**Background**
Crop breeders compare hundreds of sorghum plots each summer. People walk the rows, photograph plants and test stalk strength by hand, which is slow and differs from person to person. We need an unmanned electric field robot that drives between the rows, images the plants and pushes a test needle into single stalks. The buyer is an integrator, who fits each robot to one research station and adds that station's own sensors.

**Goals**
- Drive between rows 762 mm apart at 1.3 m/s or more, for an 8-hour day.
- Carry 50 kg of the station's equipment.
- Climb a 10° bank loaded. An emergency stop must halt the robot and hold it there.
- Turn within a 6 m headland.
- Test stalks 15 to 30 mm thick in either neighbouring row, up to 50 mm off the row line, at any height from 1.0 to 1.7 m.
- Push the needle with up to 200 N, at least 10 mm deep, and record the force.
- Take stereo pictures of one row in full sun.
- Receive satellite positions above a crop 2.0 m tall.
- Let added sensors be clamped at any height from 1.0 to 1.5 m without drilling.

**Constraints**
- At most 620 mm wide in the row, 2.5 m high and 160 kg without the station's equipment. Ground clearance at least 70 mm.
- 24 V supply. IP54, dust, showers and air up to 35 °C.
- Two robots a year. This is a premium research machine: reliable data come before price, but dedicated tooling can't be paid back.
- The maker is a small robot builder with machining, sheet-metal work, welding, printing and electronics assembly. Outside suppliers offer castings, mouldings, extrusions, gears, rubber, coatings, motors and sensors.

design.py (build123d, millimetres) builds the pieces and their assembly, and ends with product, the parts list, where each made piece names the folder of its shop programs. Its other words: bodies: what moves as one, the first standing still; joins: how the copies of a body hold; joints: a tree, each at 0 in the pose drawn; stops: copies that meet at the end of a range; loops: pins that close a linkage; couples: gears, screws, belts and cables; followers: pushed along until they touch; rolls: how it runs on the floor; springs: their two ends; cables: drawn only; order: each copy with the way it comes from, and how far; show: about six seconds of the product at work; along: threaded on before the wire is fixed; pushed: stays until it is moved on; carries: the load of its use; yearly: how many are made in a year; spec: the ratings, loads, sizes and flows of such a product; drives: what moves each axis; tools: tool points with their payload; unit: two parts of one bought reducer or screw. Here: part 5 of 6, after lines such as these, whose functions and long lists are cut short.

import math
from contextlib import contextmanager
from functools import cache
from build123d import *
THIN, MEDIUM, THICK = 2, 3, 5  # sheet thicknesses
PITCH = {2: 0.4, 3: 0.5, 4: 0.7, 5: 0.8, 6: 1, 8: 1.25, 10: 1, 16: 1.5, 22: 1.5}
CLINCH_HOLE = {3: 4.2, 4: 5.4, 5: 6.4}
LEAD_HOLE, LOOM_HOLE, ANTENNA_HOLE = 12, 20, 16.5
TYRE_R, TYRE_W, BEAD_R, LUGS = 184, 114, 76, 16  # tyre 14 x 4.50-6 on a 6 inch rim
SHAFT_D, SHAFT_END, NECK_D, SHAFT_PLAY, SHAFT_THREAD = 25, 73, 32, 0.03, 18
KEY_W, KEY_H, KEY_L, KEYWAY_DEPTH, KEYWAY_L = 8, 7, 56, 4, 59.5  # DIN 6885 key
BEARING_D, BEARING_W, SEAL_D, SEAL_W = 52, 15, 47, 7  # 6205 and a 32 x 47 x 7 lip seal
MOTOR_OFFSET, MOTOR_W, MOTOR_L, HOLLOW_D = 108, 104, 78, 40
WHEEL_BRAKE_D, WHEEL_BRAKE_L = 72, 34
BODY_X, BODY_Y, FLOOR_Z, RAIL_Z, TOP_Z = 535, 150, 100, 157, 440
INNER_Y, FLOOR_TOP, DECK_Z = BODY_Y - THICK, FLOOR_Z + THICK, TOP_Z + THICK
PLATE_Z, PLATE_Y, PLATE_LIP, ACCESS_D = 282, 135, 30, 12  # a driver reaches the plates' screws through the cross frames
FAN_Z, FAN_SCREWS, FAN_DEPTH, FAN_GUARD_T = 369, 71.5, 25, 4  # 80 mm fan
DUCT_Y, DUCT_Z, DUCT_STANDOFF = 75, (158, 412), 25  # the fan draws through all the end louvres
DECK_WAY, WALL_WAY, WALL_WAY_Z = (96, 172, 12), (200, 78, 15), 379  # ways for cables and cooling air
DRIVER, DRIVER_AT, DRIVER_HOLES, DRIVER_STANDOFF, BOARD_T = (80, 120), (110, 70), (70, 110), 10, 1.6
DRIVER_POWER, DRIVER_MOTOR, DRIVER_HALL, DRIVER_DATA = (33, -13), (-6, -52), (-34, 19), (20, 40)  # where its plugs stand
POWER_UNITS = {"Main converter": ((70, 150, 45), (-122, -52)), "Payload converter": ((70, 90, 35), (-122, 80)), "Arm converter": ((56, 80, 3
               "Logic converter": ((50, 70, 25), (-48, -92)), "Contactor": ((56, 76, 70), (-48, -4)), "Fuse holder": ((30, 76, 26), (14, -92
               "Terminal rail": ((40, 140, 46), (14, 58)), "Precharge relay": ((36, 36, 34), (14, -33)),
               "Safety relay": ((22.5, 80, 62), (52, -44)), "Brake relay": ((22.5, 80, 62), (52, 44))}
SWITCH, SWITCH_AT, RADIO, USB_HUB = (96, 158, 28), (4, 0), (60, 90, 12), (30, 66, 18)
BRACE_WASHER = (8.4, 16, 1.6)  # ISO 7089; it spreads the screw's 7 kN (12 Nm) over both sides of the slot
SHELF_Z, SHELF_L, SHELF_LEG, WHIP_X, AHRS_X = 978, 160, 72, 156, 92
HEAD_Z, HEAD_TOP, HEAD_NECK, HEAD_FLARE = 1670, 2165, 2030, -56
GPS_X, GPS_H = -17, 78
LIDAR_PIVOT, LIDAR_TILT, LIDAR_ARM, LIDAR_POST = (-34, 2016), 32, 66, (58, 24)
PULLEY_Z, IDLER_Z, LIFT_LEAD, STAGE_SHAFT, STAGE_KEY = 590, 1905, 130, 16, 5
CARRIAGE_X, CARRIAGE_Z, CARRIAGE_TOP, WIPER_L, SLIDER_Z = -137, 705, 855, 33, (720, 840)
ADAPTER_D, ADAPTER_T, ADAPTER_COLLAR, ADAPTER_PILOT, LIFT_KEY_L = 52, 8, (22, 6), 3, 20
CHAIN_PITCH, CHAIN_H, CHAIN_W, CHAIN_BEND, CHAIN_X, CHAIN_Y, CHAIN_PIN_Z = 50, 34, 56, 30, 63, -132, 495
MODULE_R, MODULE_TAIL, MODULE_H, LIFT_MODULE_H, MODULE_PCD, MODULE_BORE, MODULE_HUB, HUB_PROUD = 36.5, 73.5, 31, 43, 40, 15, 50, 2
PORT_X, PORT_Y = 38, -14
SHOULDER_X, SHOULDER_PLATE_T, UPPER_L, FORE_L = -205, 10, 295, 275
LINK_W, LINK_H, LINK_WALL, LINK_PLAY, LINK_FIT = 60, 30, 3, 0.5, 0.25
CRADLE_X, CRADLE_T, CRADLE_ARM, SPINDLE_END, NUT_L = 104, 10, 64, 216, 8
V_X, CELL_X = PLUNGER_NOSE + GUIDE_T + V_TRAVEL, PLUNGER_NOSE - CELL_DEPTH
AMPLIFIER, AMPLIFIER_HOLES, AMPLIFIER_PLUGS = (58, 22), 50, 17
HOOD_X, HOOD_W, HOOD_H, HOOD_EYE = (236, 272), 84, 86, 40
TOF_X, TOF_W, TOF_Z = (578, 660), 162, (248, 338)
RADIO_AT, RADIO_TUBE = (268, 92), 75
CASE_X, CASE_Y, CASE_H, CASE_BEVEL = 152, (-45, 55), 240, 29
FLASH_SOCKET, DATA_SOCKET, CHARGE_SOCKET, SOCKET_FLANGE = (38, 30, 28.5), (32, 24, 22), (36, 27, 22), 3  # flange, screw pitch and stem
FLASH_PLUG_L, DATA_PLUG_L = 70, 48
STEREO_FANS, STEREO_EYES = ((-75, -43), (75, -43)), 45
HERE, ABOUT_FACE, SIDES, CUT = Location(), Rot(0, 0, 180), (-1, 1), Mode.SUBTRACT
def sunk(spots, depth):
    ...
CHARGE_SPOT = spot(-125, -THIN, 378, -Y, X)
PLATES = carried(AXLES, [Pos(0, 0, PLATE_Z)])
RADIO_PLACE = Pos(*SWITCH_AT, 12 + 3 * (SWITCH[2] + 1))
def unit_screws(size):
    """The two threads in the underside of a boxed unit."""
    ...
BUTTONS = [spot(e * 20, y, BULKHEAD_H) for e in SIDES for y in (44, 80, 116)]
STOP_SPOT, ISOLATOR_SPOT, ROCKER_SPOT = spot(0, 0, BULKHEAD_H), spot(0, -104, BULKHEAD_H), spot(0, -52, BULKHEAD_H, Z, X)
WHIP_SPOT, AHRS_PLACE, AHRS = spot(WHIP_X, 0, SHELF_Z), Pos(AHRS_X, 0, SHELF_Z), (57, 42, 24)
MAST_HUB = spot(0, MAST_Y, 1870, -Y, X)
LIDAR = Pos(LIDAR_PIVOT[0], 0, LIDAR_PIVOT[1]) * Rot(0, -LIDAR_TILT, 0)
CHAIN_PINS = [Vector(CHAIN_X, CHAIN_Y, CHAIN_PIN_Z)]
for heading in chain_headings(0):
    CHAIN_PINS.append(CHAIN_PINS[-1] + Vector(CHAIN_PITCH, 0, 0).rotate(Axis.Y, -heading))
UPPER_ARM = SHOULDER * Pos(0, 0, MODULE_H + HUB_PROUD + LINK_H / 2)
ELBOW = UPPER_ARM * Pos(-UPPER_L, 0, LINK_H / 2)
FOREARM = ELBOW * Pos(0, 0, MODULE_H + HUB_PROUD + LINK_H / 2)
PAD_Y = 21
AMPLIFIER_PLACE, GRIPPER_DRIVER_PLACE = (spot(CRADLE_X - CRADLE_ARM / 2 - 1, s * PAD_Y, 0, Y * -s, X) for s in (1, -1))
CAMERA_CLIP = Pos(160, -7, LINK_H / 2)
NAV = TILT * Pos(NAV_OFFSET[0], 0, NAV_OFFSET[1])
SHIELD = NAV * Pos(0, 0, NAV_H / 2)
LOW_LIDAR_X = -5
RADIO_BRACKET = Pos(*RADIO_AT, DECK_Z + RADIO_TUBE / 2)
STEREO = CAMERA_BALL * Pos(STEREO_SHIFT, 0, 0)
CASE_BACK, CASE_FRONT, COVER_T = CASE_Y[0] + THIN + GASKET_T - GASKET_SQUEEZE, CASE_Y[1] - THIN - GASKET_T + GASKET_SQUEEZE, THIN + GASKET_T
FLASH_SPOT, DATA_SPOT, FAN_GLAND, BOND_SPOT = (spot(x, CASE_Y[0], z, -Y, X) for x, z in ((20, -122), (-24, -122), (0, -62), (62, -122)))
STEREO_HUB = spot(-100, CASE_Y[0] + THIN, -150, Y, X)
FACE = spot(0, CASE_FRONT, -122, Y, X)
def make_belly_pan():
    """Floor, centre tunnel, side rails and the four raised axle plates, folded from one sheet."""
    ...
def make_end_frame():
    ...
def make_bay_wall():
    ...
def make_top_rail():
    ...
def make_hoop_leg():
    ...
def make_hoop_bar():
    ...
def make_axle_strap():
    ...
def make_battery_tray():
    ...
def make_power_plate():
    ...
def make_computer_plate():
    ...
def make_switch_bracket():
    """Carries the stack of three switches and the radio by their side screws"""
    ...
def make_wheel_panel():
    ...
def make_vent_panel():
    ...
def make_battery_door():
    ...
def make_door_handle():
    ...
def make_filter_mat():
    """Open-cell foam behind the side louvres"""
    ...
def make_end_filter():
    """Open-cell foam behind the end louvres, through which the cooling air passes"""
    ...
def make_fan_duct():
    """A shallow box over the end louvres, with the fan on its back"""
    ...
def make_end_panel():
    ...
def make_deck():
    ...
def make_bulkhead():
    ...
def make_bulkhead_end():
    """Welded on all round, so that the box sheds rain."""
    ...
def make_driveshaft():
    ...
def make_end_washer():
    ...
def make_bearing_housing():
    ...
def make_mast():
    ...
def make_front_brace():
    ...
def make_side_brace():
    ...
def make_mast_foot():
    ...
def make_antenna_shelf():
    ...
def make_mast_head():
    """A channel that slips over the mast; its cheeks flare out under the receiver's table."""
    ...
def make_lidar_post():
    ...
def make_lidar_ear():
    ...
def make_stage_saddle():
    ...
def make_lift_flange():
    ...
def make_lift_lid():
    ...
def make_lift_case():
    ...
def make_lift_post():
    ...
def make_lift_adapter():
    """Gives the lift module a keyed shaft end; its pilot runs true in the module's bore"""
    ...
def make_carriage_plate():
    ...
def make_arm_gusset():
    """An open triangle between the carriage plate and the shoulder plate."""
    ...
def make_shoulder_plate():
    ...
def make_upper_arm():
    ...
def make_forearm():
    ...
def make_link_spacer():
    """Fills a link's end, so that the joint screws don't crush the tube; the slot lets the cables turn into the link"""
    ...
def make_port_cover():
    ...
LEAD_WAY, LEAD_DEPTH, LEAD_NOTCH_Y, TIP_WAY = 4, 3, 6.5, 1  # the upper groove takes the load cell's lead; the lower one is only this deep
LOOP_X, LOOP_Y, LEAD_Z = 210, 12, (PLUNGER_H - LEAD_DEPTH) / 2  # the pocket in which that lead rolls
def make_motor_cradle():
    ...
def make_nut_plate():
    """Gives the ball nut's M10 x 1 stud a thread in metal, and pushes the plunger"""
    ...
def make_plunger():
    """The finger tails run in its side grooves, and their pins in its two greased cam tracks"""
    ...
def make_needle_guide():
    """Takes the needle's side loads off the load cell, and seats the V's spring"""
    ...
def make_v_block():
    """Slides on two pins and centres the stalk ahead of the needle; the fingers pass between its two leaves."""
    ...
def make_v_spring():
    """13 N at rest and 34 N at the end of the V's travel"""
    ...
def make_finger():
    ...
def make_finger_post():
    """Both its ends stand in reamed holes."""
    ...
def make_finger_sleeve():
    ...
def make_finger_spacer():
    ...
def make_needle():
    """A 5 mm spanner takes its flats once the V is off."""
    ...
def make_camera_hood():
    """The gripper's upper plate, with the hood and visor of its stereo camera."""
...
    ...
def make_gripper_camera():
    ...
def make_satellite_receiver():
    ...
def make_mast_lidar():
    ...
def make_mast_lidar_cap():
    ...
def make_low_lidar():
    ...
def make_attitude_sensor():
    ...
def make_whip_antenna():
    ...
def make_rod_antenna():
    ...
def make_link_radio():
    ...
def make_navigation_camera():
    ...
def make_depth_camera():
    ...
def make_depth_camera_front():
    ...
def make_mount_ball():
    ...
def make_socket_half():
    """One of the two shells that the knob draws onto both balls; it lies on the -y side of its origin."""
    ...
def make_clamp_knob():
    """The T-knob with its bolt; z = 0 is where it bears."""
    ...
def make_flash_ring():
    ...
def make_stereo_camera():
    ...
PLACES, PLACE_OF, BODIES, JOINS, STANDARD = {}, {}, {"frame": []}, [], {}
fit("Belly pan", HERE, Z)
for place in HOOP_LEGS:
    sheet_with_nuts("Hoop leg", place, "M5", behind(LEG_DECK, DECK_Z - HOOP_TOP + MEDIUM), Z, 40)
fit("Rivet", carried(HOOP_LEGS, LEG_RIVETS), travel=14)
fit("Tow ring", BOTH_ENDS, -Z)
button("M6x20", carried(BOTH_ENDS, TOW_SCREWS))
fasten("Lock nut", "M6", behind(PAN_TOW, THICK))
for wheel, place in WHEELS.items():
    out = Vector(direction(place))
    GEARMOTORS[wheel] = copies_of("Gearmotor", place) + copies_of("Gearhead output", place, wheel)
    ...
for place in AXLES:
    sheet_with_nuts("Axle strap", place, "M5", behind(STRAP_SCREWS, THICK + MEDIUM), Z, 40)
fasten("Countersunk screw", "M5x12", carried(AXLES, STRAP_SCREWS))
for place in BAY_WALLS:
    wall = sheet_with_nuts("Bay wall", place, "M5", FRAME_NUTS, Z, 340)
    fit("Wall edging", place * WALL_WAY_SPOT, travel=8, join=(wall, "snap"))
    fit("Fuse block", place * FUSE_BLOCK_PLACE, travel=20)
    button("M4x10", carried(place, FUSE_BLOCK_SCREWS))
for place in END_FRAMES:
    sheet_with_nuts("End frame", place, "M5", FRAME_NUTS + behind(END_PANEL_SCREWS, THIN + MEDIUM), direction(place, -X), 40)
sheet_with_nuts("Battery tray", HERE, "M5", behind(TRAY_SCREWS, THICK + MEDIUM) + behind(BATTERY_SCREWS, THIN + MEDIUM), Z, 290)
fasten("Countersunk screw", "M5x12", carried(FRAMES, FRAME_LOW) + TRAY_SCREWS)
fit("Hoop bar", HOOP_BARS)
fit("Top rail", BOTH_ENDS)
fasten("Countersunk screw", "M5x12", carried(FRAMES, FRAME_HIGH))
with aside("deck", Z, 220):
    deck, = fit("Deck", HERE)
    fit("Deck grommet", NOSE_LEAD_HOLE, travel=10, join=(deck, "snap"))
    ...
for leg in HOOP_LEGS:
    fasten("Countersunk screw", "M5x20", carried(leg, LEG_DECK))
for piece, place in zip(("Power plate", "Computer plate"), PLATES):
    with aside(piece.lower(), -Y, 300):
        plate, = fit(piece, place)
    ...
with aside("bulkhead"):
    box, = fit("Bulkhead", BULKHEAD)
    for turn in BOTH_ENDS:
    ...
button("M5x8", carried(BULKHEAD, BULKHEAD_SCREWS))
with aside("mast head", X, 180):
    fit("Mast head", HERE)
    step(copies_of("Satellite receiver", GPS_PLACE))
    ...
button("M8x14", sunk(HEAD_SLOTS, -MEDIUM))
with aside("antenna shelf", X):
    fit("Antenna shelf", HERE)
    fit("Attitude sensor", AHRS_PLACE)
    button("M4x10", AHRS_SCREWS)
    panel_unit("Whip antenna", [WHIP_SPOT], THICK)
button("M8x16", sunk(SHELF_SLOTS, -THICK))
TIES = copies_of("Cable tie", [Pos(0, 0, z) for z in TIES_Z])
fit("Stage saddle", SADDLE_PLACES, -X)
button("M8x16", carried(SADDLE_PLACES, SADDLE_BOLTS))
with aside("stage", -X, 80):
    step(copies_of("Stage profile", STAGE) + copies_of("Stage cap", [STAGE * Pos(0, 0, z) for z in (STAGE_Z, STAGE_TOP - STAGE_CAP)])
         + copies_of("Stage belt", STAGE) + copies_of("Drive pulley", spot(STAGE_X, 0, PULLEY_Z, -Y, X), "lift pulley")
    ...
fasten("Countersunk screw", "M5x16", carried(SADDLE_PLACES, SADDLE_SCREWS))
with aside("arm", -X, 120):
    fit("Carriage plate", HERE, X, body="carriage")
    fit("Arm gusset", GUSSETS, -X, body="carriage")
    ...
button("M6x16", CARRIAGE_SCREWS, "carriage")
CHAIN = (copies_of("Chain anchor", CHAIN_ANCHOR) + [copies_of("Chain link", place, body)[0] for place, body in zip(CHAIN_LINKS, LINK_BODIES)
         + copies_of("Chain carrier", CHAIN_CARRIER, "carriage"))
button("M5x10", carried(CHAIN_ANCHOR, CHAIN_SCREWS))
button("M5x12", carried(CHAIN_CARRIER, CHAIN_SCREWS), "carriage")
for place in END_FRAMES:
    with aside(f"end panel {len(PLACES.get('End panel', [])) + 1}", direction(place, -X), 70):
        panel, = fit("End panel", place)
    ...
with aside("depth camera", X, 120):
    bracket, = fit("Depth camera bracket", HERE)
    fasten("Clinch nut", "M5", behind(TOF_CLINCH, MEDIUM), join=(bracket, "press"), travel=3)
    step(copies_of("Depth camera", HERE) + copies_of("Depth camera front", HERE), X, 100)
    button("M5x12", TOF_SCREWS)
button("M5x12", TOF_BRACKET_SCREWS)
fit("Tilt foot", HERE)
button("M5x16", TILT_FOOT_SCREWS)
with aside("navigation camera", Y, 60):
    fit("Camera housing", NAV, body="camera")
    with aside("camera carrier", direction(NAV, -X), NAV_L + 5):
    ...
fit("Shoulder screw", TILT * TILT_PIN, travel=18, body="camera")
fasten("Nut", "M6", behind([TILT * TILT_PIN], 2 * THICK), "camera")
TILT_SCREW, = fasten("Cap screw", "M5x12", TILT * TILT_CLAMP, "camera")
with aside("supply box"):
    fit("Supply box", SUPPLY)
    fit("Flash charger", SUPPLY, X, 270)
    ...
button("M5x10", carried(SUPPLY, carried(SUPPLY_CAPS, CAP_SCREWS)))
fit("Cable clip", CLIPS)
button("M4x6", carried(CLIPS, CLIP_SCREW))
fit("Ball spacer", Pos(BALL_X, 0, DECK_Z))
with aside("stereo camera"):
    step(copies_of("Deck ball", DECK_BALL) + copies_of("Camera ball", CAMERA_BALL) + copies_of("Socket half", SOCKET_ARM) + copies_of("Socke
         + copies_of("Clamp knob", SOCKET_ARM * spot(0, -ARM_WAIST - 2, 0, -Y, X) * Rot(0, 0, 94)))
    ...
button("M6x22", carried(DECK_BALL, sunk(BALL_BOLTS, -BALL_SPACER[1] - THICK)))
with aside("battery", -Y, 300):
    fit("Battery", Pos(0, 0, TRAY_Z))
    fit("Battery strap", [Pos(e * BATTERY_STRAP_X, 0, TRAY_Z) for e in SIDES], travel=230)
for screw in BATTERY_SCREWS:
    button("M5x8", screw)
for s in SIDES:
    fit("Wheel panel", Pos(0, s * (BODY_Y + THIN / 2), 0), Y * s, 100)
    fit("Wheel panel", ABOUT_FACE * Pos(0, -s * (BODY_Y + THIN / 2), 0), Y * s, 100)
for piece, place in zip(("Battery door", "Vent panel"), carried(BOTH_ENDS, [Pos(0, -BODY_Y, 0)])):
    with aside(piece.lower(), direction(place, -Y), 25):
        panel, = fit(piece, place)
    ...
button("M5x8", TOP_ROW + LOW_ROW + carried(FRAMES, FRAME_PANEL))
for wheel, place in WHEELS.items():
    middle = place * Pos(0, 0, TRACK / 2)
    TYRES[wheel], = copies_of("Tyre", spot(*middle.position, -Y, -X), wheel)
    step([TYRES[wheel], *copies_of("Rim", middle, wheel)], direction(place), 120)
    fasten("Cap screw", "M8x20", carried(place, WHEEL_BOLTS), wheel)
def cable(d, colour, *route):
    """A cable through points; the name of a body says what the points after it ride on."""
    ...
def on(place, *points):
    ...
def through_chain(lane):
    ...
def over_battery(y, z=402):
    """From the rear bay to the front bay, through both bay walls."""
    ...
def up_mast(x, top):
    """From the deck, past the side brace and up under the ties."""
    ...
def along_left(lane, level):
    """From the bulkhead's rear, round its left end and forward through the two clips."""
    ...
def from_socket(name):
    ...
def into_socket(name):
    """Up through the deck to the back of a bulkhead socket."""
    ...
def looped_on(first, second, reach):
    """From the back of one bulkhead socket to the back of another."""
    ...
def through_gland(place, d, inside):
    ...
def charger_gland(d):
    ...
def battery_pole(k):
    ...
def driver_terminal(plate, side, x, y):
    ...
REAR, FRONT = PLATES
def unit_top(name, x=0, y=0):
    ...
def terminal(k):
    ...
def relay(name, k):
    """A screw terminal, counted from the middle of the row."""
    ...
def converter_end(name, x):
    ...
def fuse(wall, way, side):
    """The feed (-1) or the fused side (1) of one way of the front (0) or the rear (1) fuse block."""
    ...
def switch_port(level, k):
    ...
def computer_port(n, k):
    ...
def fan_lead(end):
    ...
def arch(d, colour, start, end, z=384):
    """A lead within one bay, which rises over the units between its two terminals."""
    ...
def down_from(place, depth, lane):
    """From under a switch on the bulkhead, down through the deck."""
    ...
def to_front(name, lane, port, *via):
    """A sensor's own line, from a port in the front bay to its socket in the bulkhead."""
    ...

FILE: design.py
def motor_leads(plate, side):
    """Phases and Hall wires in one sheath, from the motor's outlet through the plate, where they part for their plugs; the brake's lead runs beside them."""
    s = SIDES[side]
    x, y, z = -s * MOTOR_OFFSET, s * MOTOR_OUTLET[2], TYRE_R + MOTOR_OUTLET[1] - PLATE_Z
    start = [(x, y + s * 12, z), (x, y + s * 30, z + 1)] if s < 0 else [(x + 12, y, z), (x + 40, y + 6, z - 2), (-26, 42, z - 4), (26, 60, z - 4)]
    fork, can = on(plate, (66, s * 96, 38)), (x, -s * 22, TYRE_R + WHEEL_BRAKE_D / 2 - PLATE_Z)
    below = [(x - 6, 18, -24), (78, -40, -16)] if s < 0 else [(x + 4, -20, -42), (-70, -2, -38), (-26, 34, -40), (26, 52, -40)]
    above = [(-284, s * 70, 376)] if plate is REAR else [(268, -s * 96, 392), *over_battery(-s * 90, 396)[::-1], (-250, -s * 70, 392)]
    return [cable(7, "black", *on(plate, *start, (64 - 10 * (s > 0), s * 84, -24), (60, s * 100, 0)), *fork, *driver_terminal(plate, side, *DRIVER_MOTOR)),
            cable(3, "black", *fork, *driver_terminal(plate, side, *DRIVER_HALL)),
            cable(3, "grey", *on(plate, can, *below, (50, s * 88, -22), (55, s * 100, 0), (55, s * 99, 56)), *above, *relay("Brake", 3))]


def in_case(x, z, y=CASE_Y[0] + STEM_L):
    """A terminal inside the stereo camera's case, that faces its front."""
    return on(STEREO, (x, y + 10, z), (x, y, z))


def case_hub(k):
    x, y, z = STEREO_HUB.position
    return in_case(x, z + 14 * k, y + USB_HUB[2])


def camera_back(s, z=0):
    y = CASE_FRONT - 56
    return on(STEREO, (s * STEREO_EYES, y - 10, FACE.position.Z + z), (s * STEREO_EYES, y, FACE.position.Z + z))


def ring_back(x):
    return on(STEREO, (x, 10, -196), (x, CASE_FRONT - 14, -200))


def mast_hub(x):
    return on(MAST_HUB, (x, -USB_HUB[1] / 2 - 16, 10), (x, -USB_HUB[1] / 2, USB_HUB[2] / 2))


# Rails: 24 V 100 A from the battery, through the main fuse and the isolator, to the terminal rail, where each thinner lead, the charger's too, has its blade fuse. From there
#   24 V 70 A drive bus, through the contactor: four wheel drivers (15.5 A each at peak torque and rated speed) and the arm converter
#   24 V 5 A: depth camera, link radio, safety relay and brake relay
# Each converter's output goes first to the rear fuse block, and each lead that leaves it has a fuse to suit its cores and plugs:
#   12 V 42 A main converter: front fuse block 20 A (three computers 5 A each, front fan 1 A), rear fan 1 A, mast hub 2 A, navigation camera and low lidar 2 A, stereo hub and its fans 2 A
#   12 V 17 A isolated payload converter: flash charger 15 A, by the 20 A socket
#   5 V 10 A logic converter: three switches and the radio modem 5 A
#   24 V 8 A arm converter: lift, shoulder, elbow and gripper 10 A
#   330 V from the flash charger to the flash ring, by the 700 V socket; its earth pin bonds the case, and its interlock pair stops and bleeds the charger when the plug is drawn
# The rocker switch feeds the safety relay, which watches both contacts of the stop button and the contactor's mirror contact, and closes only when the reset button is pressed.
# It feeds the precharge relay, which closes the contactor once the drivers' capacitors are full, and it feeds the outputs of the brake relay. So a stop cuts every drive and closes all five brakes.
# The brake relay tells the computers of a stop. They open the wheel brakes (1.2 A) and the lift brake (0.4 A) by its two outputs only once the drives hold torque; its watchdog closes them.
# Each wheel motor with its Hall sensors hangs on its own driver. Drivers, arm modules with their encoders, brake relay, radios, depth camera, navigation camera and low lidar each have a port of the switches.
# One loom through the chain and the elbow's slip ring brings 24 V and USB to the gripper's driver, whose hub feeds the camera and the amplifier board with its load cell.
# The mast hub serves the receiver and the mast lidar, the stereo hub both cameras, of which the left one fires the flash; these hubs, the gripper and the attitude sensor each have a computer's USB port.
# Every cable but the battery's is a sheath with both its supply cores. A unit's supply plug is drawn among its data sockets
CABLES = [
    # supply
    cable(8, "red", *battery_pole(0), (-134, -72, 387), (-166, -60, 386), (-280, -96, 374), *unit_top("Fuse holder", 0, -25)),
    cable(8, "red", *unit_top("Fuse holder", 0, 25)[::-1], (-324, -68, 400), (-326, -66, 455), (-322, -76, 484), (-318, -93, 492)),
    cable(8, "red", (-308, -96, 492), (-298, -72, 482), (-298, -52, 445), (-310, -6, 385), *terminal(1)),
    cable(8, "black", *battery_pole(1), (108, -66, 387), (-100, 30, 387), (-160, 45, 384), (-284, 24, 382), *terminal(2)),
    arch(8, "red", terminal(-1), unit_top("Contactor", 0, 13), 392),
    arch(8, "red", unit_top("Contactor", 0, -13), terminal(-3), 400),
    cable(7, "red", *on(Pos(0, -BODY_Y, 0) * CHARGE_SPOT, (0, 0, -STEM_L), (0, 0, -STEM_L - 8)), (-128, -112, 380), (-136, -92, 384), (-166, -82, 382), (-280, 20, 388), *terminal(6)),
    *[arch(d, "red", terminal(k), converter_end(name, -10), z) for d, k, name, z in (
        (5, -5, "Logic converter", 392), (7, -7, "Main converter", 384), (5, -9, "Payload converter", 372), (5, -11, "Arm converter", 364))],
    *[cable(3, "grey", *down_from(BUTTONS[k], 28, lane), *via, *converter_end(name, 0)) for k, lane, name, via in (
        (0, 30, "Logic converter", [(-380, -50, 392)]), (1, 62, "Main converter", [(-430, 40, 385)]),
        (3, 40, "Payload converter", [(-430, 90, 385)]), (4, 66, "Arm converter", [(-378, 100, 375)]))],
    cable(3, "grey", *down_from(BUTTONS[2], 28, 72), *terminal(-10)),
    *[arch(d, "red", converter_end(name, 10), fuse(1, way, -1), 396) for d, name, way in (
        (8, "Main converter", 3), (6, "Payload converter", 7), (4, "Logic converter", 0), (5, "Arm converter", 6))],
    cable(6, "red", *fuse(1, 3, 1)[::-1], (-184, -7, 388), *over_battery(-7, 396), (186, -7, 386), *fuse(0, 4, -1)),
    *[cable(4, "black", *fuse(0, way, 1)[::-1], (250, y, 410), (360, y, 420), *computer_port(n, 1)) for n, way, y in ((0, 7, -72), (1, 0, 72), (2, 3, 10))],
    cable(3, "black", *fuse(0, 1, 1)[::-1], (250, 56, 412), (400, 68, 414), *fan_lead(1)),
    cable(3, "black", *fuse(1, 1, 1)[::-1], (-260, -40, 404), (-420, -56, 400), *fan_lead(0)),
    cable(4, "black", *fuse(1, 0, 1)[::-1], (-186, -60, 388), *over_battery(-80), (240, -66, 376), *switch_port(2, 7)),
    *[cable(d, "red", *fuse(1, way, 1)[::-1], (-260, y, 398), *into_socket(name)) for d, way, y, name in (
        (3, 2, -10, "mast"), (3, 4, 0, "navigation camera"), (3, 5, -20, "stereo"), (5, 6, -30, "arm"), (6, 7, 10, "flash"))],
    cable(3, "red", *terminal(9)[::-1], (-326, 40, 392), *into_socket("link radio")),
    *[cable(d, "red", *looped_on(first, second, 12)) for d, first, second in (
        (4, "arm", "gripper"), (4, "gripper", "lift"), (3, "link radio", "depth camera"), (3, "navigation camera", "low lidar"))],
    # the stop circuit and the brakes
    cable(3, "yellow", *down_from(ROCKER_SPOT * Pos(-2, 0, 0), 17, -48), *terminal(-2)),
    cable(3, "yellow", *down_from(ROCKER_SPOT * Pos(2, 0, 0), 17, -56), *relay("Safety", -3)),
    *[cable(3, "yellow", *down_from(STOP_SPOT * Pos(0, 5 * s, 0), 42, 8 * s - 12), *relay("Safety", k)) for s, k in zip(SIDES, (-2, -1))],
    cable(3, "yellow", *down_from(BUTTONS[5], 28, 72), (-296, 10, 392), *relay("Safety", 3)),
    arch(3, "yellow", relay("Safety", 0), relay("Precharge", -1), 372),
    arch(3, "yellow", relay("Precharge", 0), unit_top("Contactor", 0, 13), 390),
    cable(3, "yellow", *relay("Precharge", 1)[::-1], (-340, -20, 346), (-348, -10, 326), (-358.5, -4, 322)),
    cable(3, "yellow", *relay("Safety", 1)[::-1], (-330, -8, 366), (-348, -2, 318), (-358.5, -4, 310)),
    arch(3, "yellow", relay("Safety", 2), relay("Brake", -3), 376),
    arch(3, "red", terminal(10), relay("Brake", -1), 372),
    cable(5, "blue", *relay("Brake", 0)[::-1], (-250, 30, 392), *over_battery(6), (240, 8, 366), *switch_port(1, 3)),
    cable(3, "grey", *relay("Brake", 2)[::-1], (-292, 68, 396), *into_socket("brake")),
    cable(3, "grey", *from_socket("brake"), (-166, 112, 484), (-134, 90, 530), (-106, 74, 574), (-88, 74, 588)),
    # the wheel drives
    *[lead for plate in PLATES for side in (0, 1) for lead in motor_leads(plate, side)],
    cable(6, "red", *terminal(3)[::-1], (-284, 0, 378), (-230, -50, 360), *driver_terminal(REAR, 0, *DRIVER_POWER)),
    cable(6, "red", *terminal(5)[::-1], (-284, 50, 378), (-230, 54, 360), *driver_terminal(REAR, 1, *DRIVER_POWER)),
    cable(6, "red", *terminal(7)[::-1], (-284, 70, 384), *over_battery(78), (196, 88, 360), *driver_terminal(FRONT, 0, *DRIVER_POWER)),
    cable(6, "red", *terminal(4)[::-1], (-284, 22, 388), *over_battery(-30), (196, -42, 360), *driver_terminal(FRONT, 1, *DRIVER_POWER)),
    # the network
    cable(5, "blue", *driver_terminal(REAR, 0, *DRIVER_DATA)[::-1], (-204, -24, 370), *over_battery(-14), (240, 0, 376), *switch_port(2, 3)),
    cable(5, "blue", *driver_terminal(REAR, 1, *DRIVER_DATA)[::-1], (-204, 92, 370), *over_battery(62), (240, 40, 376), *switch_port(2, 1)),
    cable(5, "blue", *driver_terminal(FRONT, 0, *DRIVER_DATA)[::-1], (228, 30, 346), *switch_port(1, 2)),
    cable(5, "blue", *driver_terminal(FRONT, 1, *DRIVER_DATA)[::-1], (226, -70, 350), *switch_port(1, 6)),
    *[cable(5, "blue", *computer_port(n, 0)[::-1], (370, y, 420), (300, y / 2 + lane / 2, 416), (262, lane, 392), *switch_port(2, port)) for n, y, lane, port in (
        (0, -76, -42, 6), (1, 70, 24, 2), (2, 14, -10, 4))],
    *[cable(4, colour, *switch_port(level, k)[::-1], (264, 59.5 - 17 * k, PLATE_Z + 41 + 29 * level), *switch_port(level + 1, k))
      for colour, level, k in (("blue", 0, 0), ("blue", 1, 5), ("black", 0, 7), ("black", 1, 7))],
    cable(3, "black", *on(FRONT * RADIO_PLACE, (RADIO[0] / 2, -60, 6), (RADIO[0] / 2 + 20, -60, 6)), (262, 60, 378), *switch_port(2, 0)),
    cable(4, "black", *on(FRONT * RADIO_PLACE, (RADIO[0] / 2, -20, 6), (RADIO[0] / 2 + 20, -20, 6)), (240, 40, 400), *over_battery(70)[::-1], (-260, 70, 404), *into_socket("whip")),
    to_front("arm", 30, switch_port(1, 1), (236, 40, 360)),
    to_front("lift", -2, switch_port(1, 4), (236, -8, 360)),
    *[to_front(name, 54 - 17 * k, switch_port(0, k), (246, 58 - 17 * k, 340), (222, 56 - 17 * k, 380))
      for k, name in enumerate(("link radio", "depth camera", "navigation camera", "low lidar"), 1)],
    to_front("gripper", -58, computer_port(0, 2), (410, -76, 424), (260, -60, 422)),
    to_front("stereo", -46, computer_port(2, 2), (380, -24, 424), (260, -40, 420)),
    to_front("mast", 12, computer_port(1, 2), (410, 72, 424), (260, 30, 424)),
    to_front("attitude", 46, computer_port(1, 3), (440, 76, 424), (260, 52, 424)),
    # up the chain and through the arm
    cable(5, "blue", *from_socket("arm"), (-150, -120, 454), (-60, -124, 450), (20, -124, 452), (54, -124, 470), *through_chain(8), "carriage",
          (-134, -124, 880), (-156, -116, 868), (-168, -86, 866), (-140, -66, 866), (-128, -50, 866), (-126, -32, 866), (-132, -21, 866), (-150, -18, 866)),
    cable(4, "black", *from_socket("gripper"), (-150, -104, 462), (-60, -138, 449), (20, -140, 452), (54, -140, 470), *through_chain(-8), "carriage",
          (-134, -140, 880), (-160, -138, 868), (-186, -120, 845), (-222, -70, 806), (-222, -16, 808), (-206, 0, 836), (SHOULDER_X, 0, 868), "upper arm",
          *on(UPPER_ARM, (0, 0, -14), (-12, 0, -1), (-40, 0, 0), (40 - UPPER_L, 0, 0), (12 - UPPER_L, 0, 1), (-UPPER_L, 0, 12), (-UPPER_L, 0, LINK_H / 2))),
    cable(4, "black", "forearm", *on(ELBOW, (0, 0, SLIP_L + 9)), *on(FOREARM, (1, 0, -10), (12, 0, -1), (28, -2, 3), (42, -12, 3), (52, -13, 3), (58, 6 - PAD_Y, 3))),
    cable(3, "blue", "carriage", (-150, -18, 861), (-134, -22, 860), (-127, -34, 860), (-136, -54, 860), (-160, -62, 860), (-180, -66, 860), (-214, -54, 826), (-216, -16, 818), (-204, 3, 838),
          (SHOULDER_X + 1, 3, 868), "upper arm", *on(UPPER_ARM, (1, 3, -14), (-12, 2, -4), (-40, 2, -4), (160 - UPPER_L, -10, -3), (122 - UPPER_L, -12, 3), (115 - UPPER_L, -12, 12), (114 - UPPER_L, -12, 19),
                                                    (96 - UPPER_L, -18, 27), (72 - UPPER_L, -22, 26), (56 - UPPER_L, PORT_Y, 26))),
    cable(2, "black", "forearm", *on(FOREARM * AMPLIFIER_PLACE, (-AMPLIFIER_PLUGS, 0, BOARD_T), (-AMPLIFIER_PLUGS - 3, 3, 8)), *on(FOREARM, (44, 10, 9), (38, 0, 10), (46, -12, 10), (56, 6 - PAD_Y, 7))),
    cable(2, "red", "forearm", *on(FOREARM, (56, 6 - PAD_Y, -4), (44, -12, -4), (34, -6, -3), (42, 0, 0))),
    # The load cell's lead is glued into the cradle's notch and into the plunger's rear end; between them it is a loop that points forward and rolls in the plunger's pocket, so that no leg is pushed
    cable(1.6, "grey", "forearm", *on(FOREARM * AMPLIFIER_PLACE, (AMPLIFIER_PLUGS, 0, BOARD_T), (AMPLIFIER_PLUGS + 1, 2, 8)),
          *on(FOREARM, *[(x, y, LEAD_Z) for x, y in ((98, 7), (CRADLE_X, LEAD_NOTCH_Y), (CRADLE_X + CRADLE_T, LEAD_NOTCH_Y), (130, 10.5), (194, 10.5), (200, 5.2))]), "plunger",
          *on(FOREARM, *[(x, y, LEAD_Z) for x, y in ((194, 0), (142, 0), (136, -5.2), (142, -10.5), (190, -10.5), (203, -4), (212, 0), (CELL_X - 4, 0))], (CELL_X + 2.6, 0, 8), (CELL_X + 3, 0, 4.7))),
    cable(3.5, "black", "forearm", *on(FOREARM, (53, 4 - PAD_Y, -6), (44, -16, -5), (42, -16, 4), (50, -13, 8), (52, -12, 14), (56, -12, 21), (68, -11, 23), (90, -8, 19)),
          *on(FOREARM * CAMERA_CLIP, (-8, 0, 3), (8, 0, 3)), *on(FOREARM, (198, -3, 30), (222, 0, 54), (HOOD_X[1] - 21, 0, LINK_H / 2 + HOOD_EYE))),
    cable(5, "blue", *from_socket("lift"), (-170, -80, 486), (-146, -146, 502), (-122, -155, 508), (-100, -155, 508), (-84, -155, 510), (-76, -155, 517)),
    # up the mast
    *[cable(d, colour, *from_socket("mast"), (-140, y, 454), *up_mast(x, 1700), (x / 2 - 8, -45, 1664), (-25, -45, 1690 + x), (-25, -20, 1770 + x), *mast_hub(-x))
      for d, colour, y, x in ((5, "blue", -24, 3), (4, "black", -34, -2))],
    cable(6, "blue", *mast_hub(10)[::-1], (-6, 6, 1800), (-25, -8, 1772), (-25, -40, 1716), (-18, -50, 1672), (10, -50, 1660), (36, -44, 1704), (80, -14, 1950), (100, 0, 2120), (94, 0, 2180), (GPS_X + 90, 0, HEAD_TOP + 30)),
    cable(5, "black", *on(MAST_HUB, (0, USB_HUB[1] / 2, USB_HUB[2] / 2), (0, USB_HUB[1] / 2 + 14, 12)), (0, 6, 1950), (2, -8, 1980), (-8, -33.5, 1998), (-8, -33.5, 2034), (-12, -24, 2064), (-18, -10, 2090),
          *on(LIDAR, (31, 0, LIDAR_ARM + 20))),
    cable(4, "black", *from_socket("whip"), (-150, 20, 456), (-110, -24, 453), *up_mast(13, 1000), (20, -48, 940), (60, -44, 930), (120, -12, 916), (150, 0, 926), (WHIP_X, 0, SHELF_Z - 24)),
    cable(3, "grey", *from_socket("attitude"), (-140, -10, 453), *up_mast(8, 1000), (12, -46, 960), (30, -36, 994), (46, -6, 992), (AHRS_X - AHRS[0] / 2, 0, SHELF_Z + 12)),
    # along the deck
    cable(5, "black", *from_socket("link radio"), *along_left(1, 1), (-100, 96, 450), (0, 92, 452), (40, 92, 476), (RADIO_AT[0] - RADIO_TUBE / 2 - 160, 92, DECK_Z + RADIO_TUBE / 2)),
    cable(4, "black", *on(RADIO_BRACKET, (STEM_L - RADIO_TUBE / 2, 0, 0), (-6, 0, 5), (0, 0, RADIO_TUBE / 2 - STEM_L))),
    cable(5, "yellow", *from_socket("navigation camera"), *along_left(-1, -1), (-100, 64, 450), (0, 54, 449), (80, 48, 449), (130, 4, 449), (190, -46, 449), (230, -54, 449), (440, -54, 450), (478, -30, 480),
          (470, -8, 590), (486, 0, 646), "camera", *on(NAV, (-108, 0, 11), (-92, 0, 12), (-70, 0, 12), (0, 0, 2), (24, 0, 0))),
    cable(5, "black", *from_socket("low lidar"), *along_left(-1, 1), (-100, 72, 450), (0, 62, 449), (84, 56, 449), (136, 10, 449), (194, -39, 449), (232, -46, 449), (440, -46, 451), (486, -14, 480),
          (484, 14, 600), (520, 14, 680), "camera", *on(SHIELD, (-60, 0, 24), (-30, 0, 22), (LOW_LIDAR_X, 0, 22))),
    cable(5, "green", *from_socket("depth camera"), *along_left(1, -1), (-100, 82, 450), (0, 70, 449), (88, 64, 449), (140, 14, 456), (186, -52, 456), (230, -61, 450), (440, -61, 450), (494, -42, 450),
          (522, 4, 460), (544, 27, 461), (550, 30, 436), (566, 30, 404), (604, 30, 394), (615, 30, TOF_Z[1] + 34)),
    cable(5, "black", (550, 30, 436), (558, 26, 420), (590, 4, 420), (611, -24, 404), (615, -30, TOF_Z[1] + 34)),
    # the flash and the stereo camera
    cable(6, "red", *from_socket("flash"), (-456, -116, 482), (-446, -152, 466), (-416, -170, 458), (-380, -167, 452), (-230, -168, 450), (-100, -196, 449), (0, -190, 449), (64, -194, 450), (88, -166, 476),
          (88, -126, 486), (98, -100, 474), *charger_gland(12)),

    cable(11, "black", *charger_gland(20)[::-1], (96, -136, 466), (88, -162, 458), (62, -180, 453), (0, -178, 452), (-140, -158, 453), (-200, -153, 453), (-240, -153, 453), (-390, -153, 453), (-426, -154, 453),
          (-480, -178, 440), (-590, -204, 372), (-690, -206, 352), *on(STEREO * FLASH_SPOT, (0, 0, FLASH_PLUG_L + 30), (0, 0, FLASH_PLUG_L))),
    cable(6, "black", *from_socket("stereo"), (-500, -84, 453), (-590, -80, 453), (-626, -100, 453), (-664, -134, 432), (-770, -160, 392), *on(STEREO * DATA_SPOT, (0, 0, DATA_PLUG_L + 40), (0, 0, DATA_PLUG_L))),
    cable(6, "red", *in_case(20, -126)[::-1], *on(STEREO, (16, -8, -160)), *ring_back(10)),
    cable(2.5, "green", *in_case(26, -116)[::-1], *on(STEREO, (46, -18, -108)), *in_case(62, -122, CASE_Y[0] + 10)),
    cable(5, "black", *in_case(-24, -122)[::-1], *on(STEREO, (-60, -14, -104)), *case_hub(2)),
    *[cable(4, "black", *case_hub(k)[::-1], *on(STEREO, *via), *camera_back(s, -10)) for s, k, via in ((-1, 1, [(-72, -18, -136)]), (1, -1, [(-60, -14, -168), (30, -16, -156)]))],
    cable(2, "yellow", *camera_back(-1, -18)[::-1], *on(STEREO, (-44, -12, -164)), *ring_back(-40)),
    cable(4, "red", *case_hub(0)[::-1], *on(STEREO, (-80, -6, -96), (-20, -16, -66)), *through_gland(STEREO * FAN_GLAND, 12, 12)[::-1], *on(STEREO, (-18, -88, -60), (-34, -91, -54), (-45, -90.5, -52))),
    cable(2, "red", *on(STEREO, (-45, -90.5, -30), (0, -90, -26), (45, -90.5, -30))),
]


def placed(part, piece):
    return [place * part for place in PLACES[piece]]


if __name__ == "__main__":
    assembly = Compound(children=[
        *placed(make_belly_pan(), "Belly pan"),  # Belly pan
        *placed(make_hoop_leg(), "Hoop leg"),  # Hoop leg
        *placed(make_clinch_nut(5), "Clinch nut M5"),  # Clinch nut M5
        *placed(make_rivet(), "Rivet"),  # Rivet
        *placed(make_tow_ring(), "Tow ring"),  # Tow ring
        *placed(make_button_screw(6, 20), "Button screw M6x20"),  # Button screw M6x20
        *placed(make_nut("Lock nut", 6), "Lock nut M6"),  # Lock nut M6
        *placed(make_gearmotor(), "Gearmotor"),  # Gearmotor
        *placed(make_gearhead_output(), "Gearhead output"),  # Gearhead output
        *placed(make_bearing_housing(), "Bearing housing"),  # Bearing housing
        *placed(make_ring(34.2, BEARING_D, BEARING_W), "Bearing outer ring"),  # Bearing outer ring
        *placed(make_ring(SHAFT_D, 33.6, BEARING_W), "Bearing inner ring"),  # Bearing inner ring
        *placed(make_ring(NECK_D, SEAL_D, SEAL_W), "Lip seal"),  # Lip seal
        *placed(make_cap_screw(8, 25), "Cap screw M8x25"),  # Cap screw M8x25
        *placed(make_driveshaft(), "Driveshaft"),  # Driveshaft
        *placed(make_key(KEY_W, KEY_H, KEY_L), "Key"),  # Key
        *placed(make_end_washer(), "End washer"),  # End washer
        *placed(make_cap_screw(8, 20), "Cap screw M8x20"),  # Cap screw M8x20
        *placed(make_axle_strap(), "Axle strap"),  # Axle strap
        *placed(make_countersunk_screw(5, 12), "Countersunk screw M5x12"),  # Countersunk screw M5x12
        *placed(make_power_plate(), "Power plate"),  # Power plate
        *placed(make_ring(3, CLINCH_HOLE[3], 10), "Standoff M3x10"),  # Standoff M3x10
        *placed(make_converter(POWER_UNITS["Main converter"][0]), "Main converter"),  # Main converter
        *placed(make_converter(POWER_UNITS["Payload converter"][0]), "Payload converter"),  # Payload converter
        *placed(make_converter(POWER_UNITS["Arm converter"][0]), "Arm converter"),  # Arm converter
        *placed(make_converter(POWER_UNITS["Logic converter"][0]), "Logic converter"),  # Logic converter
        *placed(make_contactor(), "Contactor"),  # Contactor
        *placed(make_relay(POWER_UNITS["Precharge relay"][0]), "Precharge relay"),  # Precharge relay
        *placed(make_relay(POWER_UNITS["Safety relay"][0]), "Safety relay"),  # Safety relay
        *placed(make_relay(POWER_UNITS["Brake relay"][0]), "Brake relay"),  # Brake relay
        *placed(make_fuse_holder(), "Fuse holder"),  # Fuse holder
        *placed(make_terminal_rail(), "Terminal rail"),  # Terminal rail
        *placed(make_button_screw(4, 10), "Button screw M4x10"),  # Button screw M4x10
        *placed(make_grommet(LOOM_HOLE, MEDIUM, 14), "Plate grommet"),  # Plate grommet
        *placed(make_wheel_driver(), "Wheel driver"),  # Wheel driver
        *placed(make_button_screw(3, 8), "Button screw M3x8"),  # Button screw M3x8
        *placed(make_button_screw(5, 8), "Button screw M5x8"),  # Button screw M5x8
        *placed(make_computer_plate(), "Computer plate"),  # Computer plate
        *placed(make_clinch_nut(4), "Clinch nut M4"),  # Clinch nut M4
        *placed(make_switch_bracket(), "Switch bracket"),  # Switch bracket
        *placed(make_network_switch(), "Network switch"),  # Network switch
        *placed(make_radio_modem(), "Radio modem"),  # Radio modem
        *placed(make_button_screw(4, 8), "Button screw M4x8"),  # Button screw M4x8
        *placed(make_computer(), "Computer"),  # Computer
        *placed(make_bay_wall(), "Bay wall"),  # Bay wall
        *placed(make_edging(WALL_WAY, MEDIUM, 1.2), "Wall edging"),  # Wall edging
        *placed(make_fuse_block(), "Fuse block"),  # Fuse block
        *placed(make_end_frame(), "End frame"),  # End frame
        *placed(make_battery_tray(), "Battery tray"),  # Battery tray
        *placed(make_hoop_bar(), "Hoop bar"),  # Hoop bar
        *placed(make_top_rail(), "Top rail"),  # Top rail
        *placed(make_deck(), "Deck"),  # Deck
        *placed(make_grommet(LOOM_HOLE, THICK, 12), "Deck grommet"),  # Deck grommet
        *placed(make_edging(DECK_WAY, THICK, 6), "Deck edging"),  # Deck edging
        *placed(make_mast(), "Mast"),  # Mast
        *placed(make_slot_nut(), "Slot nut"),  # Slot nut
        *placed(make_mast_foot(), "Mast foot"),  # Mast foot
        *placed(make_button_screw(8, 16), "Button screw M8x16"),  # Button screw M8x16
        *placed(make_button_screw(8, 20), "Button screw M8x20"),  # Button screw M8x20
        *placed(make_nut("Lock nut", 8), "Lock nut M8"),  # Lock nut M8
        *placed(make_front_brace(), "Front brace"),  # Front brace
        *placed(make_side_brace(), "Side brace"),  # Side brace
        *placed(make_ring(*BRACE_WASHER), "Washer M8"),  # Washer M8
        *placed(make_cap_screw(8, 30), "Cap screw M8x30"),  # Cap screw M8x30
        *placed(make_radio_bracket(), "Radio bracket"),  # Radio bracket
        *placed(make_link_radio(), "Link radio"),  # Link radio
        *placed(make_nut("Panel nut", 16), "Panel nut M16x1.5"),  # Panel nut M16x1.5
        *placed(make_rod_antenna(), "Rod antenna"),  # Rod antenna
        *placed(make_button_screw(5, 16), "Button screw M5x16"),  # Button screw M5x16
        *placed(make_nut("Lock nut", 5), "Lock nut M5"),  # Lock nut M5
        *placed(make_countersunk_screw(5, 20), "Countersunk screw M5x20"),  # Countersunk screw M5x20
        *placed(make_bulkhead(), "Bulkhead"),  # Bulkhead
        *placed(make_bulkhead_end(), "Bulkhead end"),  # Bulkhead end
        *placed(make_push_button(), "Push button"),  # Push button
        *placed(make_push_button(), "Reset button"),  # Reset button
        *placed(make_stop_button(), "Stop button"),  # Stop button
        *placed(make_nut("Ring nut", 22), "Ring nut M22"),  # Ring nut M22
        *placed(make_isolator(), "Isolator"),  # Isolator
        *placed(make_rocker_switch(), "Rocker switch"),  # Rocker switch
        *placed(make_capped_socket(), "Capped socket"),  # Capped socket
        *placed(make_panel_socket(), "Panel socket"),  # Panel socket
        *placed(make_panel_socket(), "Power socket"),  # Power socket
        *placed(make_panel_socket(), "Antenna socket"),  # Antenna socket
        *placed(make_mast_head(), "Mast head"),  # Mast head
        *placed(make_satellite_receiver(), "Satellite receiver"),  # Satellite receiver
        *placed(make_usb_hub(), "USB hub"),  # USB hub
        *placed(make_lidar_post(), "Lidar post"),  # Lidar post
        *placed(make_button_screw(5, 12), "Button screw M5x12"),  # Button screw M5x12
        *placed(make_mast_lidar(), "Mast lidar"),  # Mast lidar
        *placed(make_mast_lidar_cap(), "Mast lidar cap"),  # Mast lidar cap
        *placed(make_lidar_ear(), "Lidar ear"),  # Lidar ear
        *placed(make_button_screw(8, 14), "Button screw M8x14"),  # Button screw M8x14
        *placed(make_antenna_shelf(), "Antenna shelf"),  # Antenna shelf
        *placed(make_attitude_sensor(), "Attitude sensor"),  # Attitude sensor
        *placed(make_whip_antenna(), "Whip antenna"),  # Whip antenna
        *placed(make_cable_tie(), "Cable tie"),  # Cable tie
        *placed(make_stage_saddle(), "Stage saddle"),  # Stage saddle
        *placed(make_stage_profile(), "Stage profile"),  # Stage profile
        *placed(make_stage_cap(), "Stage cap"),  # Stage cap
        *placed(make_stage_belt(), "Stage belt"),  # Stage belt
        *placed(make_drive_pulley(), "Drive pulley"),  # Drive pulley
        *placed(make_idler_pulley(), "Idler pulley"),  # Idler pulley
        *placed(make_stage_carriage(), "Stage carriage"),  # Stage carriage
        *placed(make_stage_wiper(), "Stage wiper"),  # Stage wiper
        *placed(make_brake(), "Brake"),  # Brake
        *placed(make_brake_hub(), "Brake hub"),  # Brake hub
        *placed(make_lift_flange(), "Lift flange"),  # Lift flange
        *placed(make_lift_post(), "Lift post"),  # Lift post
        *placed(make_countersunk_screw(5, 16), "Countersunk screw M5x16"),  # Countersunk screw M5x16
        *placed(make_coupling_hub(), "Coupling hub"),  # Coupling hub
        *placed(make_set_screw(5, 10), "Set screw M5x10"),  # Set screw M5x10
        *placed(make_coupling_spider(), "Coupling spider"),  # Coupling spider
        *placed(make_lift_case(), "Lift case"),  # Lift case
        *placed(make_grommet(LEAD_HOLE, THIN, 8), "Case grommet"),  # Case grommet
        *placed(make_lift_lid(), "Lift lid"),  # Lift lid
        *placed(make_module_case(LIFT_MODULE_H, base=10), "Lift module case"),  # Lift module case
        *placed(make_module_output(), "Lift module output"),  # Lift module output
        *placed(make_button_screw(4, 14), "Button screw M4x14"),  # Button screw M4x14
        *placed(make_lift_adapter(), "Lift adapter"),  # Lift adapter
        *placed(make_key(STAGE_KEY, STAGE_KEY, LIFT_KEY_L), "Lift key"),  # Lift key
        *placed(make_cap_screw(5, 16), "Cap screw M5x16"),  # Cap screw M5x16
        *placed(make_carriage_plate(), "Carriage plate"),  # Carriage plate
        *placed(make_arm_gusset(), "Arm gusset"),  # Arm gusset
        *placed(make_shoulder_plate(), "Shoulder plate"),  # Shoulder plate
        *placed(make_module_case(MODULE_H), "Arm module case"),  # Arm module case
        *placed(make_module_output(), "Arm module output"),  # Arm module output
        *placed(make_button_screw(5, 20), "Button screw M5x20"),  # Button screw M5x20
        *placed(make_port_cover(), "Port cover"),  # Port cover
        *placed(make_button_screw(3, 10), "Button screw M3x10"),  # Button screw M3x10
        *placed(make_upper_arm(), "Upper arm"),  # Upper arm
        *placed(make_grommet(LEAD_HOLE, MEDIUM, 6), "Lead grommet"),  # Lead grommet
        *placed(make_grommet(LEAD_HOLE, MEDIUM, 3.6), "Arm grommet"),  # Arm grommet
        *placed(make_link_spacer(), "Link spacer"),  # Link spacer
        *placed(make_button_screw(5, 40), "Button screw M5x40"),  # Button screw M5x40
        *placed(make_slip_ring(), "Slip ring"),  # Slip ring
        *placed(make_slip_ring_rotor(), "Slip ring rotor"),  # Slip ring rotor
        *placed(make_forearm(), "Forearm"),  # Forearm
        *placed(make_motor_cradle(), "Motor cradle"),  # Motor cradle
        *placed(make_spindle_motor(), "Spindle motor"),  # Spindle motor
        *placed(make_ball_screw(), "Ball screw"),  # Ball screw
        *placed(make_cap_screw(2, 10), "Cap screw M2x10"),  # Cap screw M2x10
        *placed(make_amplifier_board(), "Amplifier board"),  # Amplifier board
        *placed(make_gripper_driver(), "Gripper driver"),  # Gripper driver
        *placed(make_cap_screw(2, 8), "Cap screw M2x8"),  # Cap screw M2x8
        *placed(make_nut("Nut", 2), "Nut M2"),  # Nut M2
        *placed(make_cap_screw(2, 6), "Cap screw M2x6"),  # Cap screw M2x6
        *placed(make_ball_nut(), "Ball nut"),  # Ball nut
        *placed(make_plunger(), "Plunger"),  # Plunger
        *placed(make_nut_plate(), "Nut plate"),  # Nut plate
        *placed(make_load_cell(), "Load cell"),  # Load cell
        *placed(make_needle(), "Needle"),  # Needle
        *placed(make_needle_guide(), "Needle guide"),  # Needle guide
        *placed(make_v_spring(), "V spring"),  # V spring
        *placed(make_v_block(), "V-block"),  # V-block
        *placed(make_v_pin(), "V pin"),  # V pin
        *placed(make_button_screw(3, 16), "Button screw M3x16"),  # Button screw M3x16
        *placed(make_finger(), "Finger"),  # Finger
        *placed(make_cam_pin(), "Cam pin"),  # Cam pin
        *placed(make_lead_clip(), "Lead clip"),  # Lead clip
        *placed(make_button_screw(3, 4), "Button screw M3x4"),  # Button screw M3x4
        *placed(make_finger_spacer(), "Finger spacer"),  # Finger spacer
        *placed(make_finger_post(), "Finger post"),  # Finger post
        *placed(make_finger_sleeve(), "Finger sleeve"),  # Finger sleeve
        *placed(make_jaw_plate(), "Jaw plate"),  # Jaw plate
        *placed(make_ring(3.2, 7, 0.5), "Washer M3"),  # Washer M3
        *placed(make_button_screw(3, 6), "Button screw M3x6"),  # Button screw M3x6
        *placed(make_button_screw(3, 12), "Button screw M3x12"),  # Button screw M3x12
        *placed(make_camera_hood(), "Camera hood"),  # Camera hood
        *placed(make_gripper_camera(), "Gripper camera"),  # Gripper camera
        *placed(make_button_screw(6, 16), "Button screw M6x16"),  # Button screw M6x16
        *placed(make_chain_end(False, CHAIN_PIN_Z - DECK_Z), "Chain anchor"),  # Chain anchor
        *placed(make_chain_link(), "Chain link"),  # Chain link
        *placed(make_chain_end(True, CHAIN_PINS[-1].Z - CARRIAGE_TOP), "Chain carrier"),  # Chain carrier
        *placed(make_button_screw(5, 10), "Button screw M5x10"),  # Button screw M5x10
        *placed(make_end_panel(), "End panel"),  # End panel
        *placed(make_ring(3, CLINCH_HOLE[3], DUCT_STANDOFF), "Standoff M3x25"),  # Standoff M3x25
        *placed(make_end_filter(), "End filter"),  # End filter
        *placed(make_fan_duct(), "Fan duct"),  # Fan duct
        *placed(make_fan(80, FAN_SCREWS, FAN_DEPTH), "Body fan"),  # Body fan
        *placed(make_fan_guard(80, FAN_SCREWS, FAN_GUARD_T), "Body fan guard"),  # Body fan guard
        *placed(make_cap_screw(3, 40), "Cap screw M3x40"),  # Cap screw M3x40
        *placed(make_nut("Lock nut", 3), "Lock nut M3"),  # Lock nut M3
        *placed(make_depth_camera_bracket(), "Depth camera bracket"),  # Depth camera bracket
        *placed(make_depth_camera(), "Depth camera"),  # Depth camera
        *placed(make_depth_camera_front(), "Depth camera front"),  # Depth camera front
        *placed(make_tilt_foot(), "Tilt foot"),  # Tilt foot
        *placed(make_camera_housing(), "Camera housing"),  # Camera housing
        *placed(make_camera_carrier(), "Camera carrier"),  # Camera carrier
        *placed(make_navigation_camera(), "Navigation camera"),  # Navigation camera
        *placed(make_camera_window(), "Camera window"),  # Camera window
        *placed(make_tapping_screw(), "Tapping screw"),  # Tapping screw
        *placed(make_tilt_lug(), "Tilt lug"),  # Tilt lug
        *placed(make_sun_shield(), "Sun shield"),  # Sun shield
        *placed(make_low_lidar(), "Low lidar"),  # Low lidar
        *placed(make_shoulder_screw(), "Shoulder screw"),  # Shoulder screw
        *placed(make_nut("Nut", 6), "Nut M6"),  # Nut M6
        *placed(make_cap_screw(5, 12), "Cap screw M5x12"),  # Cap screw M5x12
        *placed(make_supply_box(), "Supply box"),  # Supply box
        *placed(make_flash_charger(), "Flash charger"),  # Flash charger
        *placed(make_supply_cap(), "Supply cap"),  # Supply cap
        *placed(make_gland_cap(), "Gland cap"),  # Gland cap
        *placed(make_gland(12), "Gland M12"),  # Gland M12
        *placed(make_nut("Ring nut", 12), "Ring nut M12"),  # Ring nut M12
        *placed(make_gland(20), "Gland M20"),  # Gland M20
        *placed(make_nut("Ring nut", 20), "Ring nut M20"),  # Ring nut M20
        *placed(make_cable_clip(), "Cable clip"),  # Cable clip
        *placed(make_button_screw(4, 6), "Button screw M4x6"),  # Button screw M4x6
        *placed(make_ball_spacer(), "Ball spacer"),  # Ball spacer
        *placed(make_mount_ball(), "Deck ball"),  # Deck ball
        *placed(make_mount_ball(), "Camera ball"),  # Camera ball
        *placed(make_socket_half(), "Socket half"),  # Socket half
        *placed(make_socket_half(), "Socket back"),  # Socket back
        *placed(make_clamp_knob(), "Clamp knob"),  # Clamp knob
        *placed(make_stereo_hood(), "Stereo hood"),  # Stereo hood
        *placed(make_fan(60, 50, 15), "Camera fan"),  # Camera fan
        *placed(make_fan_guard(60, 50, 3), "Fan guard"),  # Fan guard
        *placed(make_button_screw(3, 30), "Button screw M3x30"),  # Button screw M3x30
        *placed(make_stereo_case(), "Stereo case"),  # Stereo case
        *placed(make_stereo_floor(), "Stereo floor"),  # Stereo floor
        *placed(make_stereo_frame(), "Stereo frame"),  # Stereo frame
        *placed(make_back_gasket(), "Back gasket"),  # Back gasket
        *placed(make_stereo_back(), "Stereo back"),  # Stereo back
        *placed(make_metal_socket(FLASH_SOCKET, FLASH_PLUG_L), "Flash socket"),  # Flash socket
        *placed(make_metal_socket(DATA_SOCKET, DATA_PLUG_L), "Data socket"),  # Data socket
        *placed(make_nut("Lock nut", 4), "Lock nut M4"),  # Lock nut M4
        *placed(make_button_screw(6, 12), "Button screw M6x12"),  # Button screw M6x12
        *placed(make_stereo_face(), "Stereo face"),  # Stereo face
        *placed(make_face_gasket(), "Face gasket"),  # Face gasket
        *placed(make_flash_ring(), "Flash ring"),  # Flash ring
        *placed(make_stereo_camera(), "Stereo camera"),  # Stereo camera
        *placed(make_button_screw(6, 22), "Button screw M6x22"),  # Button screw M6x22
        *placed(make_battery(), "Battery"),  # Battery
        *placed(make_battery_strap(), "Battery strap"),  # Battery strap
        *placed(make_wheel_panel(), "Wheel panel"),  # Wheel panel
        *placed(make_battery_door(), "Battery door"),  # Battery door
        *placed(make_filter_mat(), "Filter mat"),  # Filter mat
        *placed(make_charge_socket(), "Charge socket"),  # Charge socket
        *placed(make_door_handle(), "Door handle"),  # Door handle
        *placed(make_vent_panel(), "Vent panel"),  # Vent panel
        *placed(make_tyre(), "Tyre"),  # Tyre
        *placed(make_rim(), "Rim"),  # Rim
    ])


RED, BLACK, BARE, YELLOW = "#a8121f paint", "black paint", "aluminium", "#ead98a plastic"
SHEET, BAR, SECTION = "aluminium 5052-H32", "aluminium 6061-T6", "aluminium 6063-T6"
MADE = {
    (SHEET, BARE): ["Belly pan", "Hoop leg", "Hoop bar", "Axle strap", "Battery tray", "Power plate", "Computer plate", "Switch bracket", "Mast foot", "Antenna shelf", "Lidar ear"],
    (SHEET, RED): ["End frame", "Bay wall", "Top rail", "Wheel panel", "Vent panel", "Battery door", "End panel", "Deck", "Bulkhead", "Bulkhead end", "Mast head",
                   "Stereo hood", "Stereo case", "Stereo floor", "Stereo frame", "Stereo back", "Stereo face"],
    (SHEET, BLACK): ["Tilt foot", "Tilt lug", "Depth camera bracket"],
    (BAR, BARE): ["Bearing housing", "Lidar post", "Stage saddle", "Lift flange", "Lift lid", "Lift post", "Lift adapter", "Shoulder plate", "Link spacer", "Motor cradle", "Nut plate", "V-block", "Ball spacer"],
    (BAR, BLACK): ["Carriage plate", "Arm gusset"],
    ("aluminium 7075-T6", BARE): ["Finger"],
    (SECTION, BARE): ["Mast", "Front brace", "Side brace", "Lift case", "Upper arm", "Forearm", "Radio bracket"],
    (SECTION, RED): ["Camera housing"],
    (SECTION, BLACK): ["Supply box"],
    ("steel C45", "zinc steel"): ["Driveshaft", "End washer"],
    ("stainless steel 303", "stainless steel"): ["Finger sleeve", "Finger spacer"],
    ("stainless steel 420", "stainless steel"): ["Finger post", "Needle"],
    ("stainless steel 304", "stainless steel"): ["Door handle", "V spring"],
    ("acetal (POM)", "white plastic"): ["Plunger", "Needle guide"],
    ("acrylic", "clear"): ["Camera window"],
    ("rubber EPDM", "black rubber"): ["Back gasket", "Face gasket"],
    ("foam", "black foam"): ["Filter mat", "End filter"],
    ("PA12", YELLOW): ["Port cover", "Camera hood", "Jaw plate"],
    ("PA12", "black plastic"): ["Fan duct", "Camera carrier", "Sun shield", "Supply cap", "Gland cap"],
    ("FR4", "green plastic"): ["Wheel driver", "Amplifier board"],
}


def threads(spots, d, depth, male=False, pitch=None):
    return [{"male": male, "d": d, "pitch": pitch or PITCH[d], "from": list(s.position), "to": list(t.position)} for s, t in zip(spots, sunk(spots, depth))]


def bought(name, finish, grams, *thread_lists, material="aluminium 6061-T6"):
    return {"bought": name, "finish": finish, "material": material, "grams": grams, **({"threads": sum(thread_lists, [])} if thread_lists else {})}


def boxed(piece, name, finish, grams):
    return {piece: bought(name, finish, grams, threads(unit_screws(POWER_UNITS[piece][0]), 4, 8))}


STEM, BIG_STEM = threads([HERE], 16, STEM_L, True), threads([HERE], 22, 20, True)
GEARMOTOR = "geared brushless motor 24 V 200 W with Hall sensors and spring-applied brake 0.6 Nm 7 W, 50:1, hollow shaft"
WHEEL, STAGE_UNIT, CHAIN_UNIT = "wheel 14 x 4.50-6, lug tyre on a spun rim", "belt-driven linear stage 86 x 75, slide guided, 130 mm a turn", "drag chain 34 x 56, pitch 50"
ARM_MODULE, LIFT_ACTUATOR = "series-elastic actuator 24 V 4 Nm with encoders and driver", "series-elastic actuator 24 V 3 Nm 84 rpm with encoders and driver"
SPINDLE, MOUNT, BRAKE = "ball screw drive 5 x 2 with brushless motor 24 V 60 W and 5.4:1 gearbox", "double ball mount, 86 mm balls", "spring-applied brake 24 V 10 W 4 Nm"
MAST_LIDAR, DEPTH_CAMERA = "planar lidar 30 m, 12 V 8 W", "time-of-flight camera 24 V 16 W"
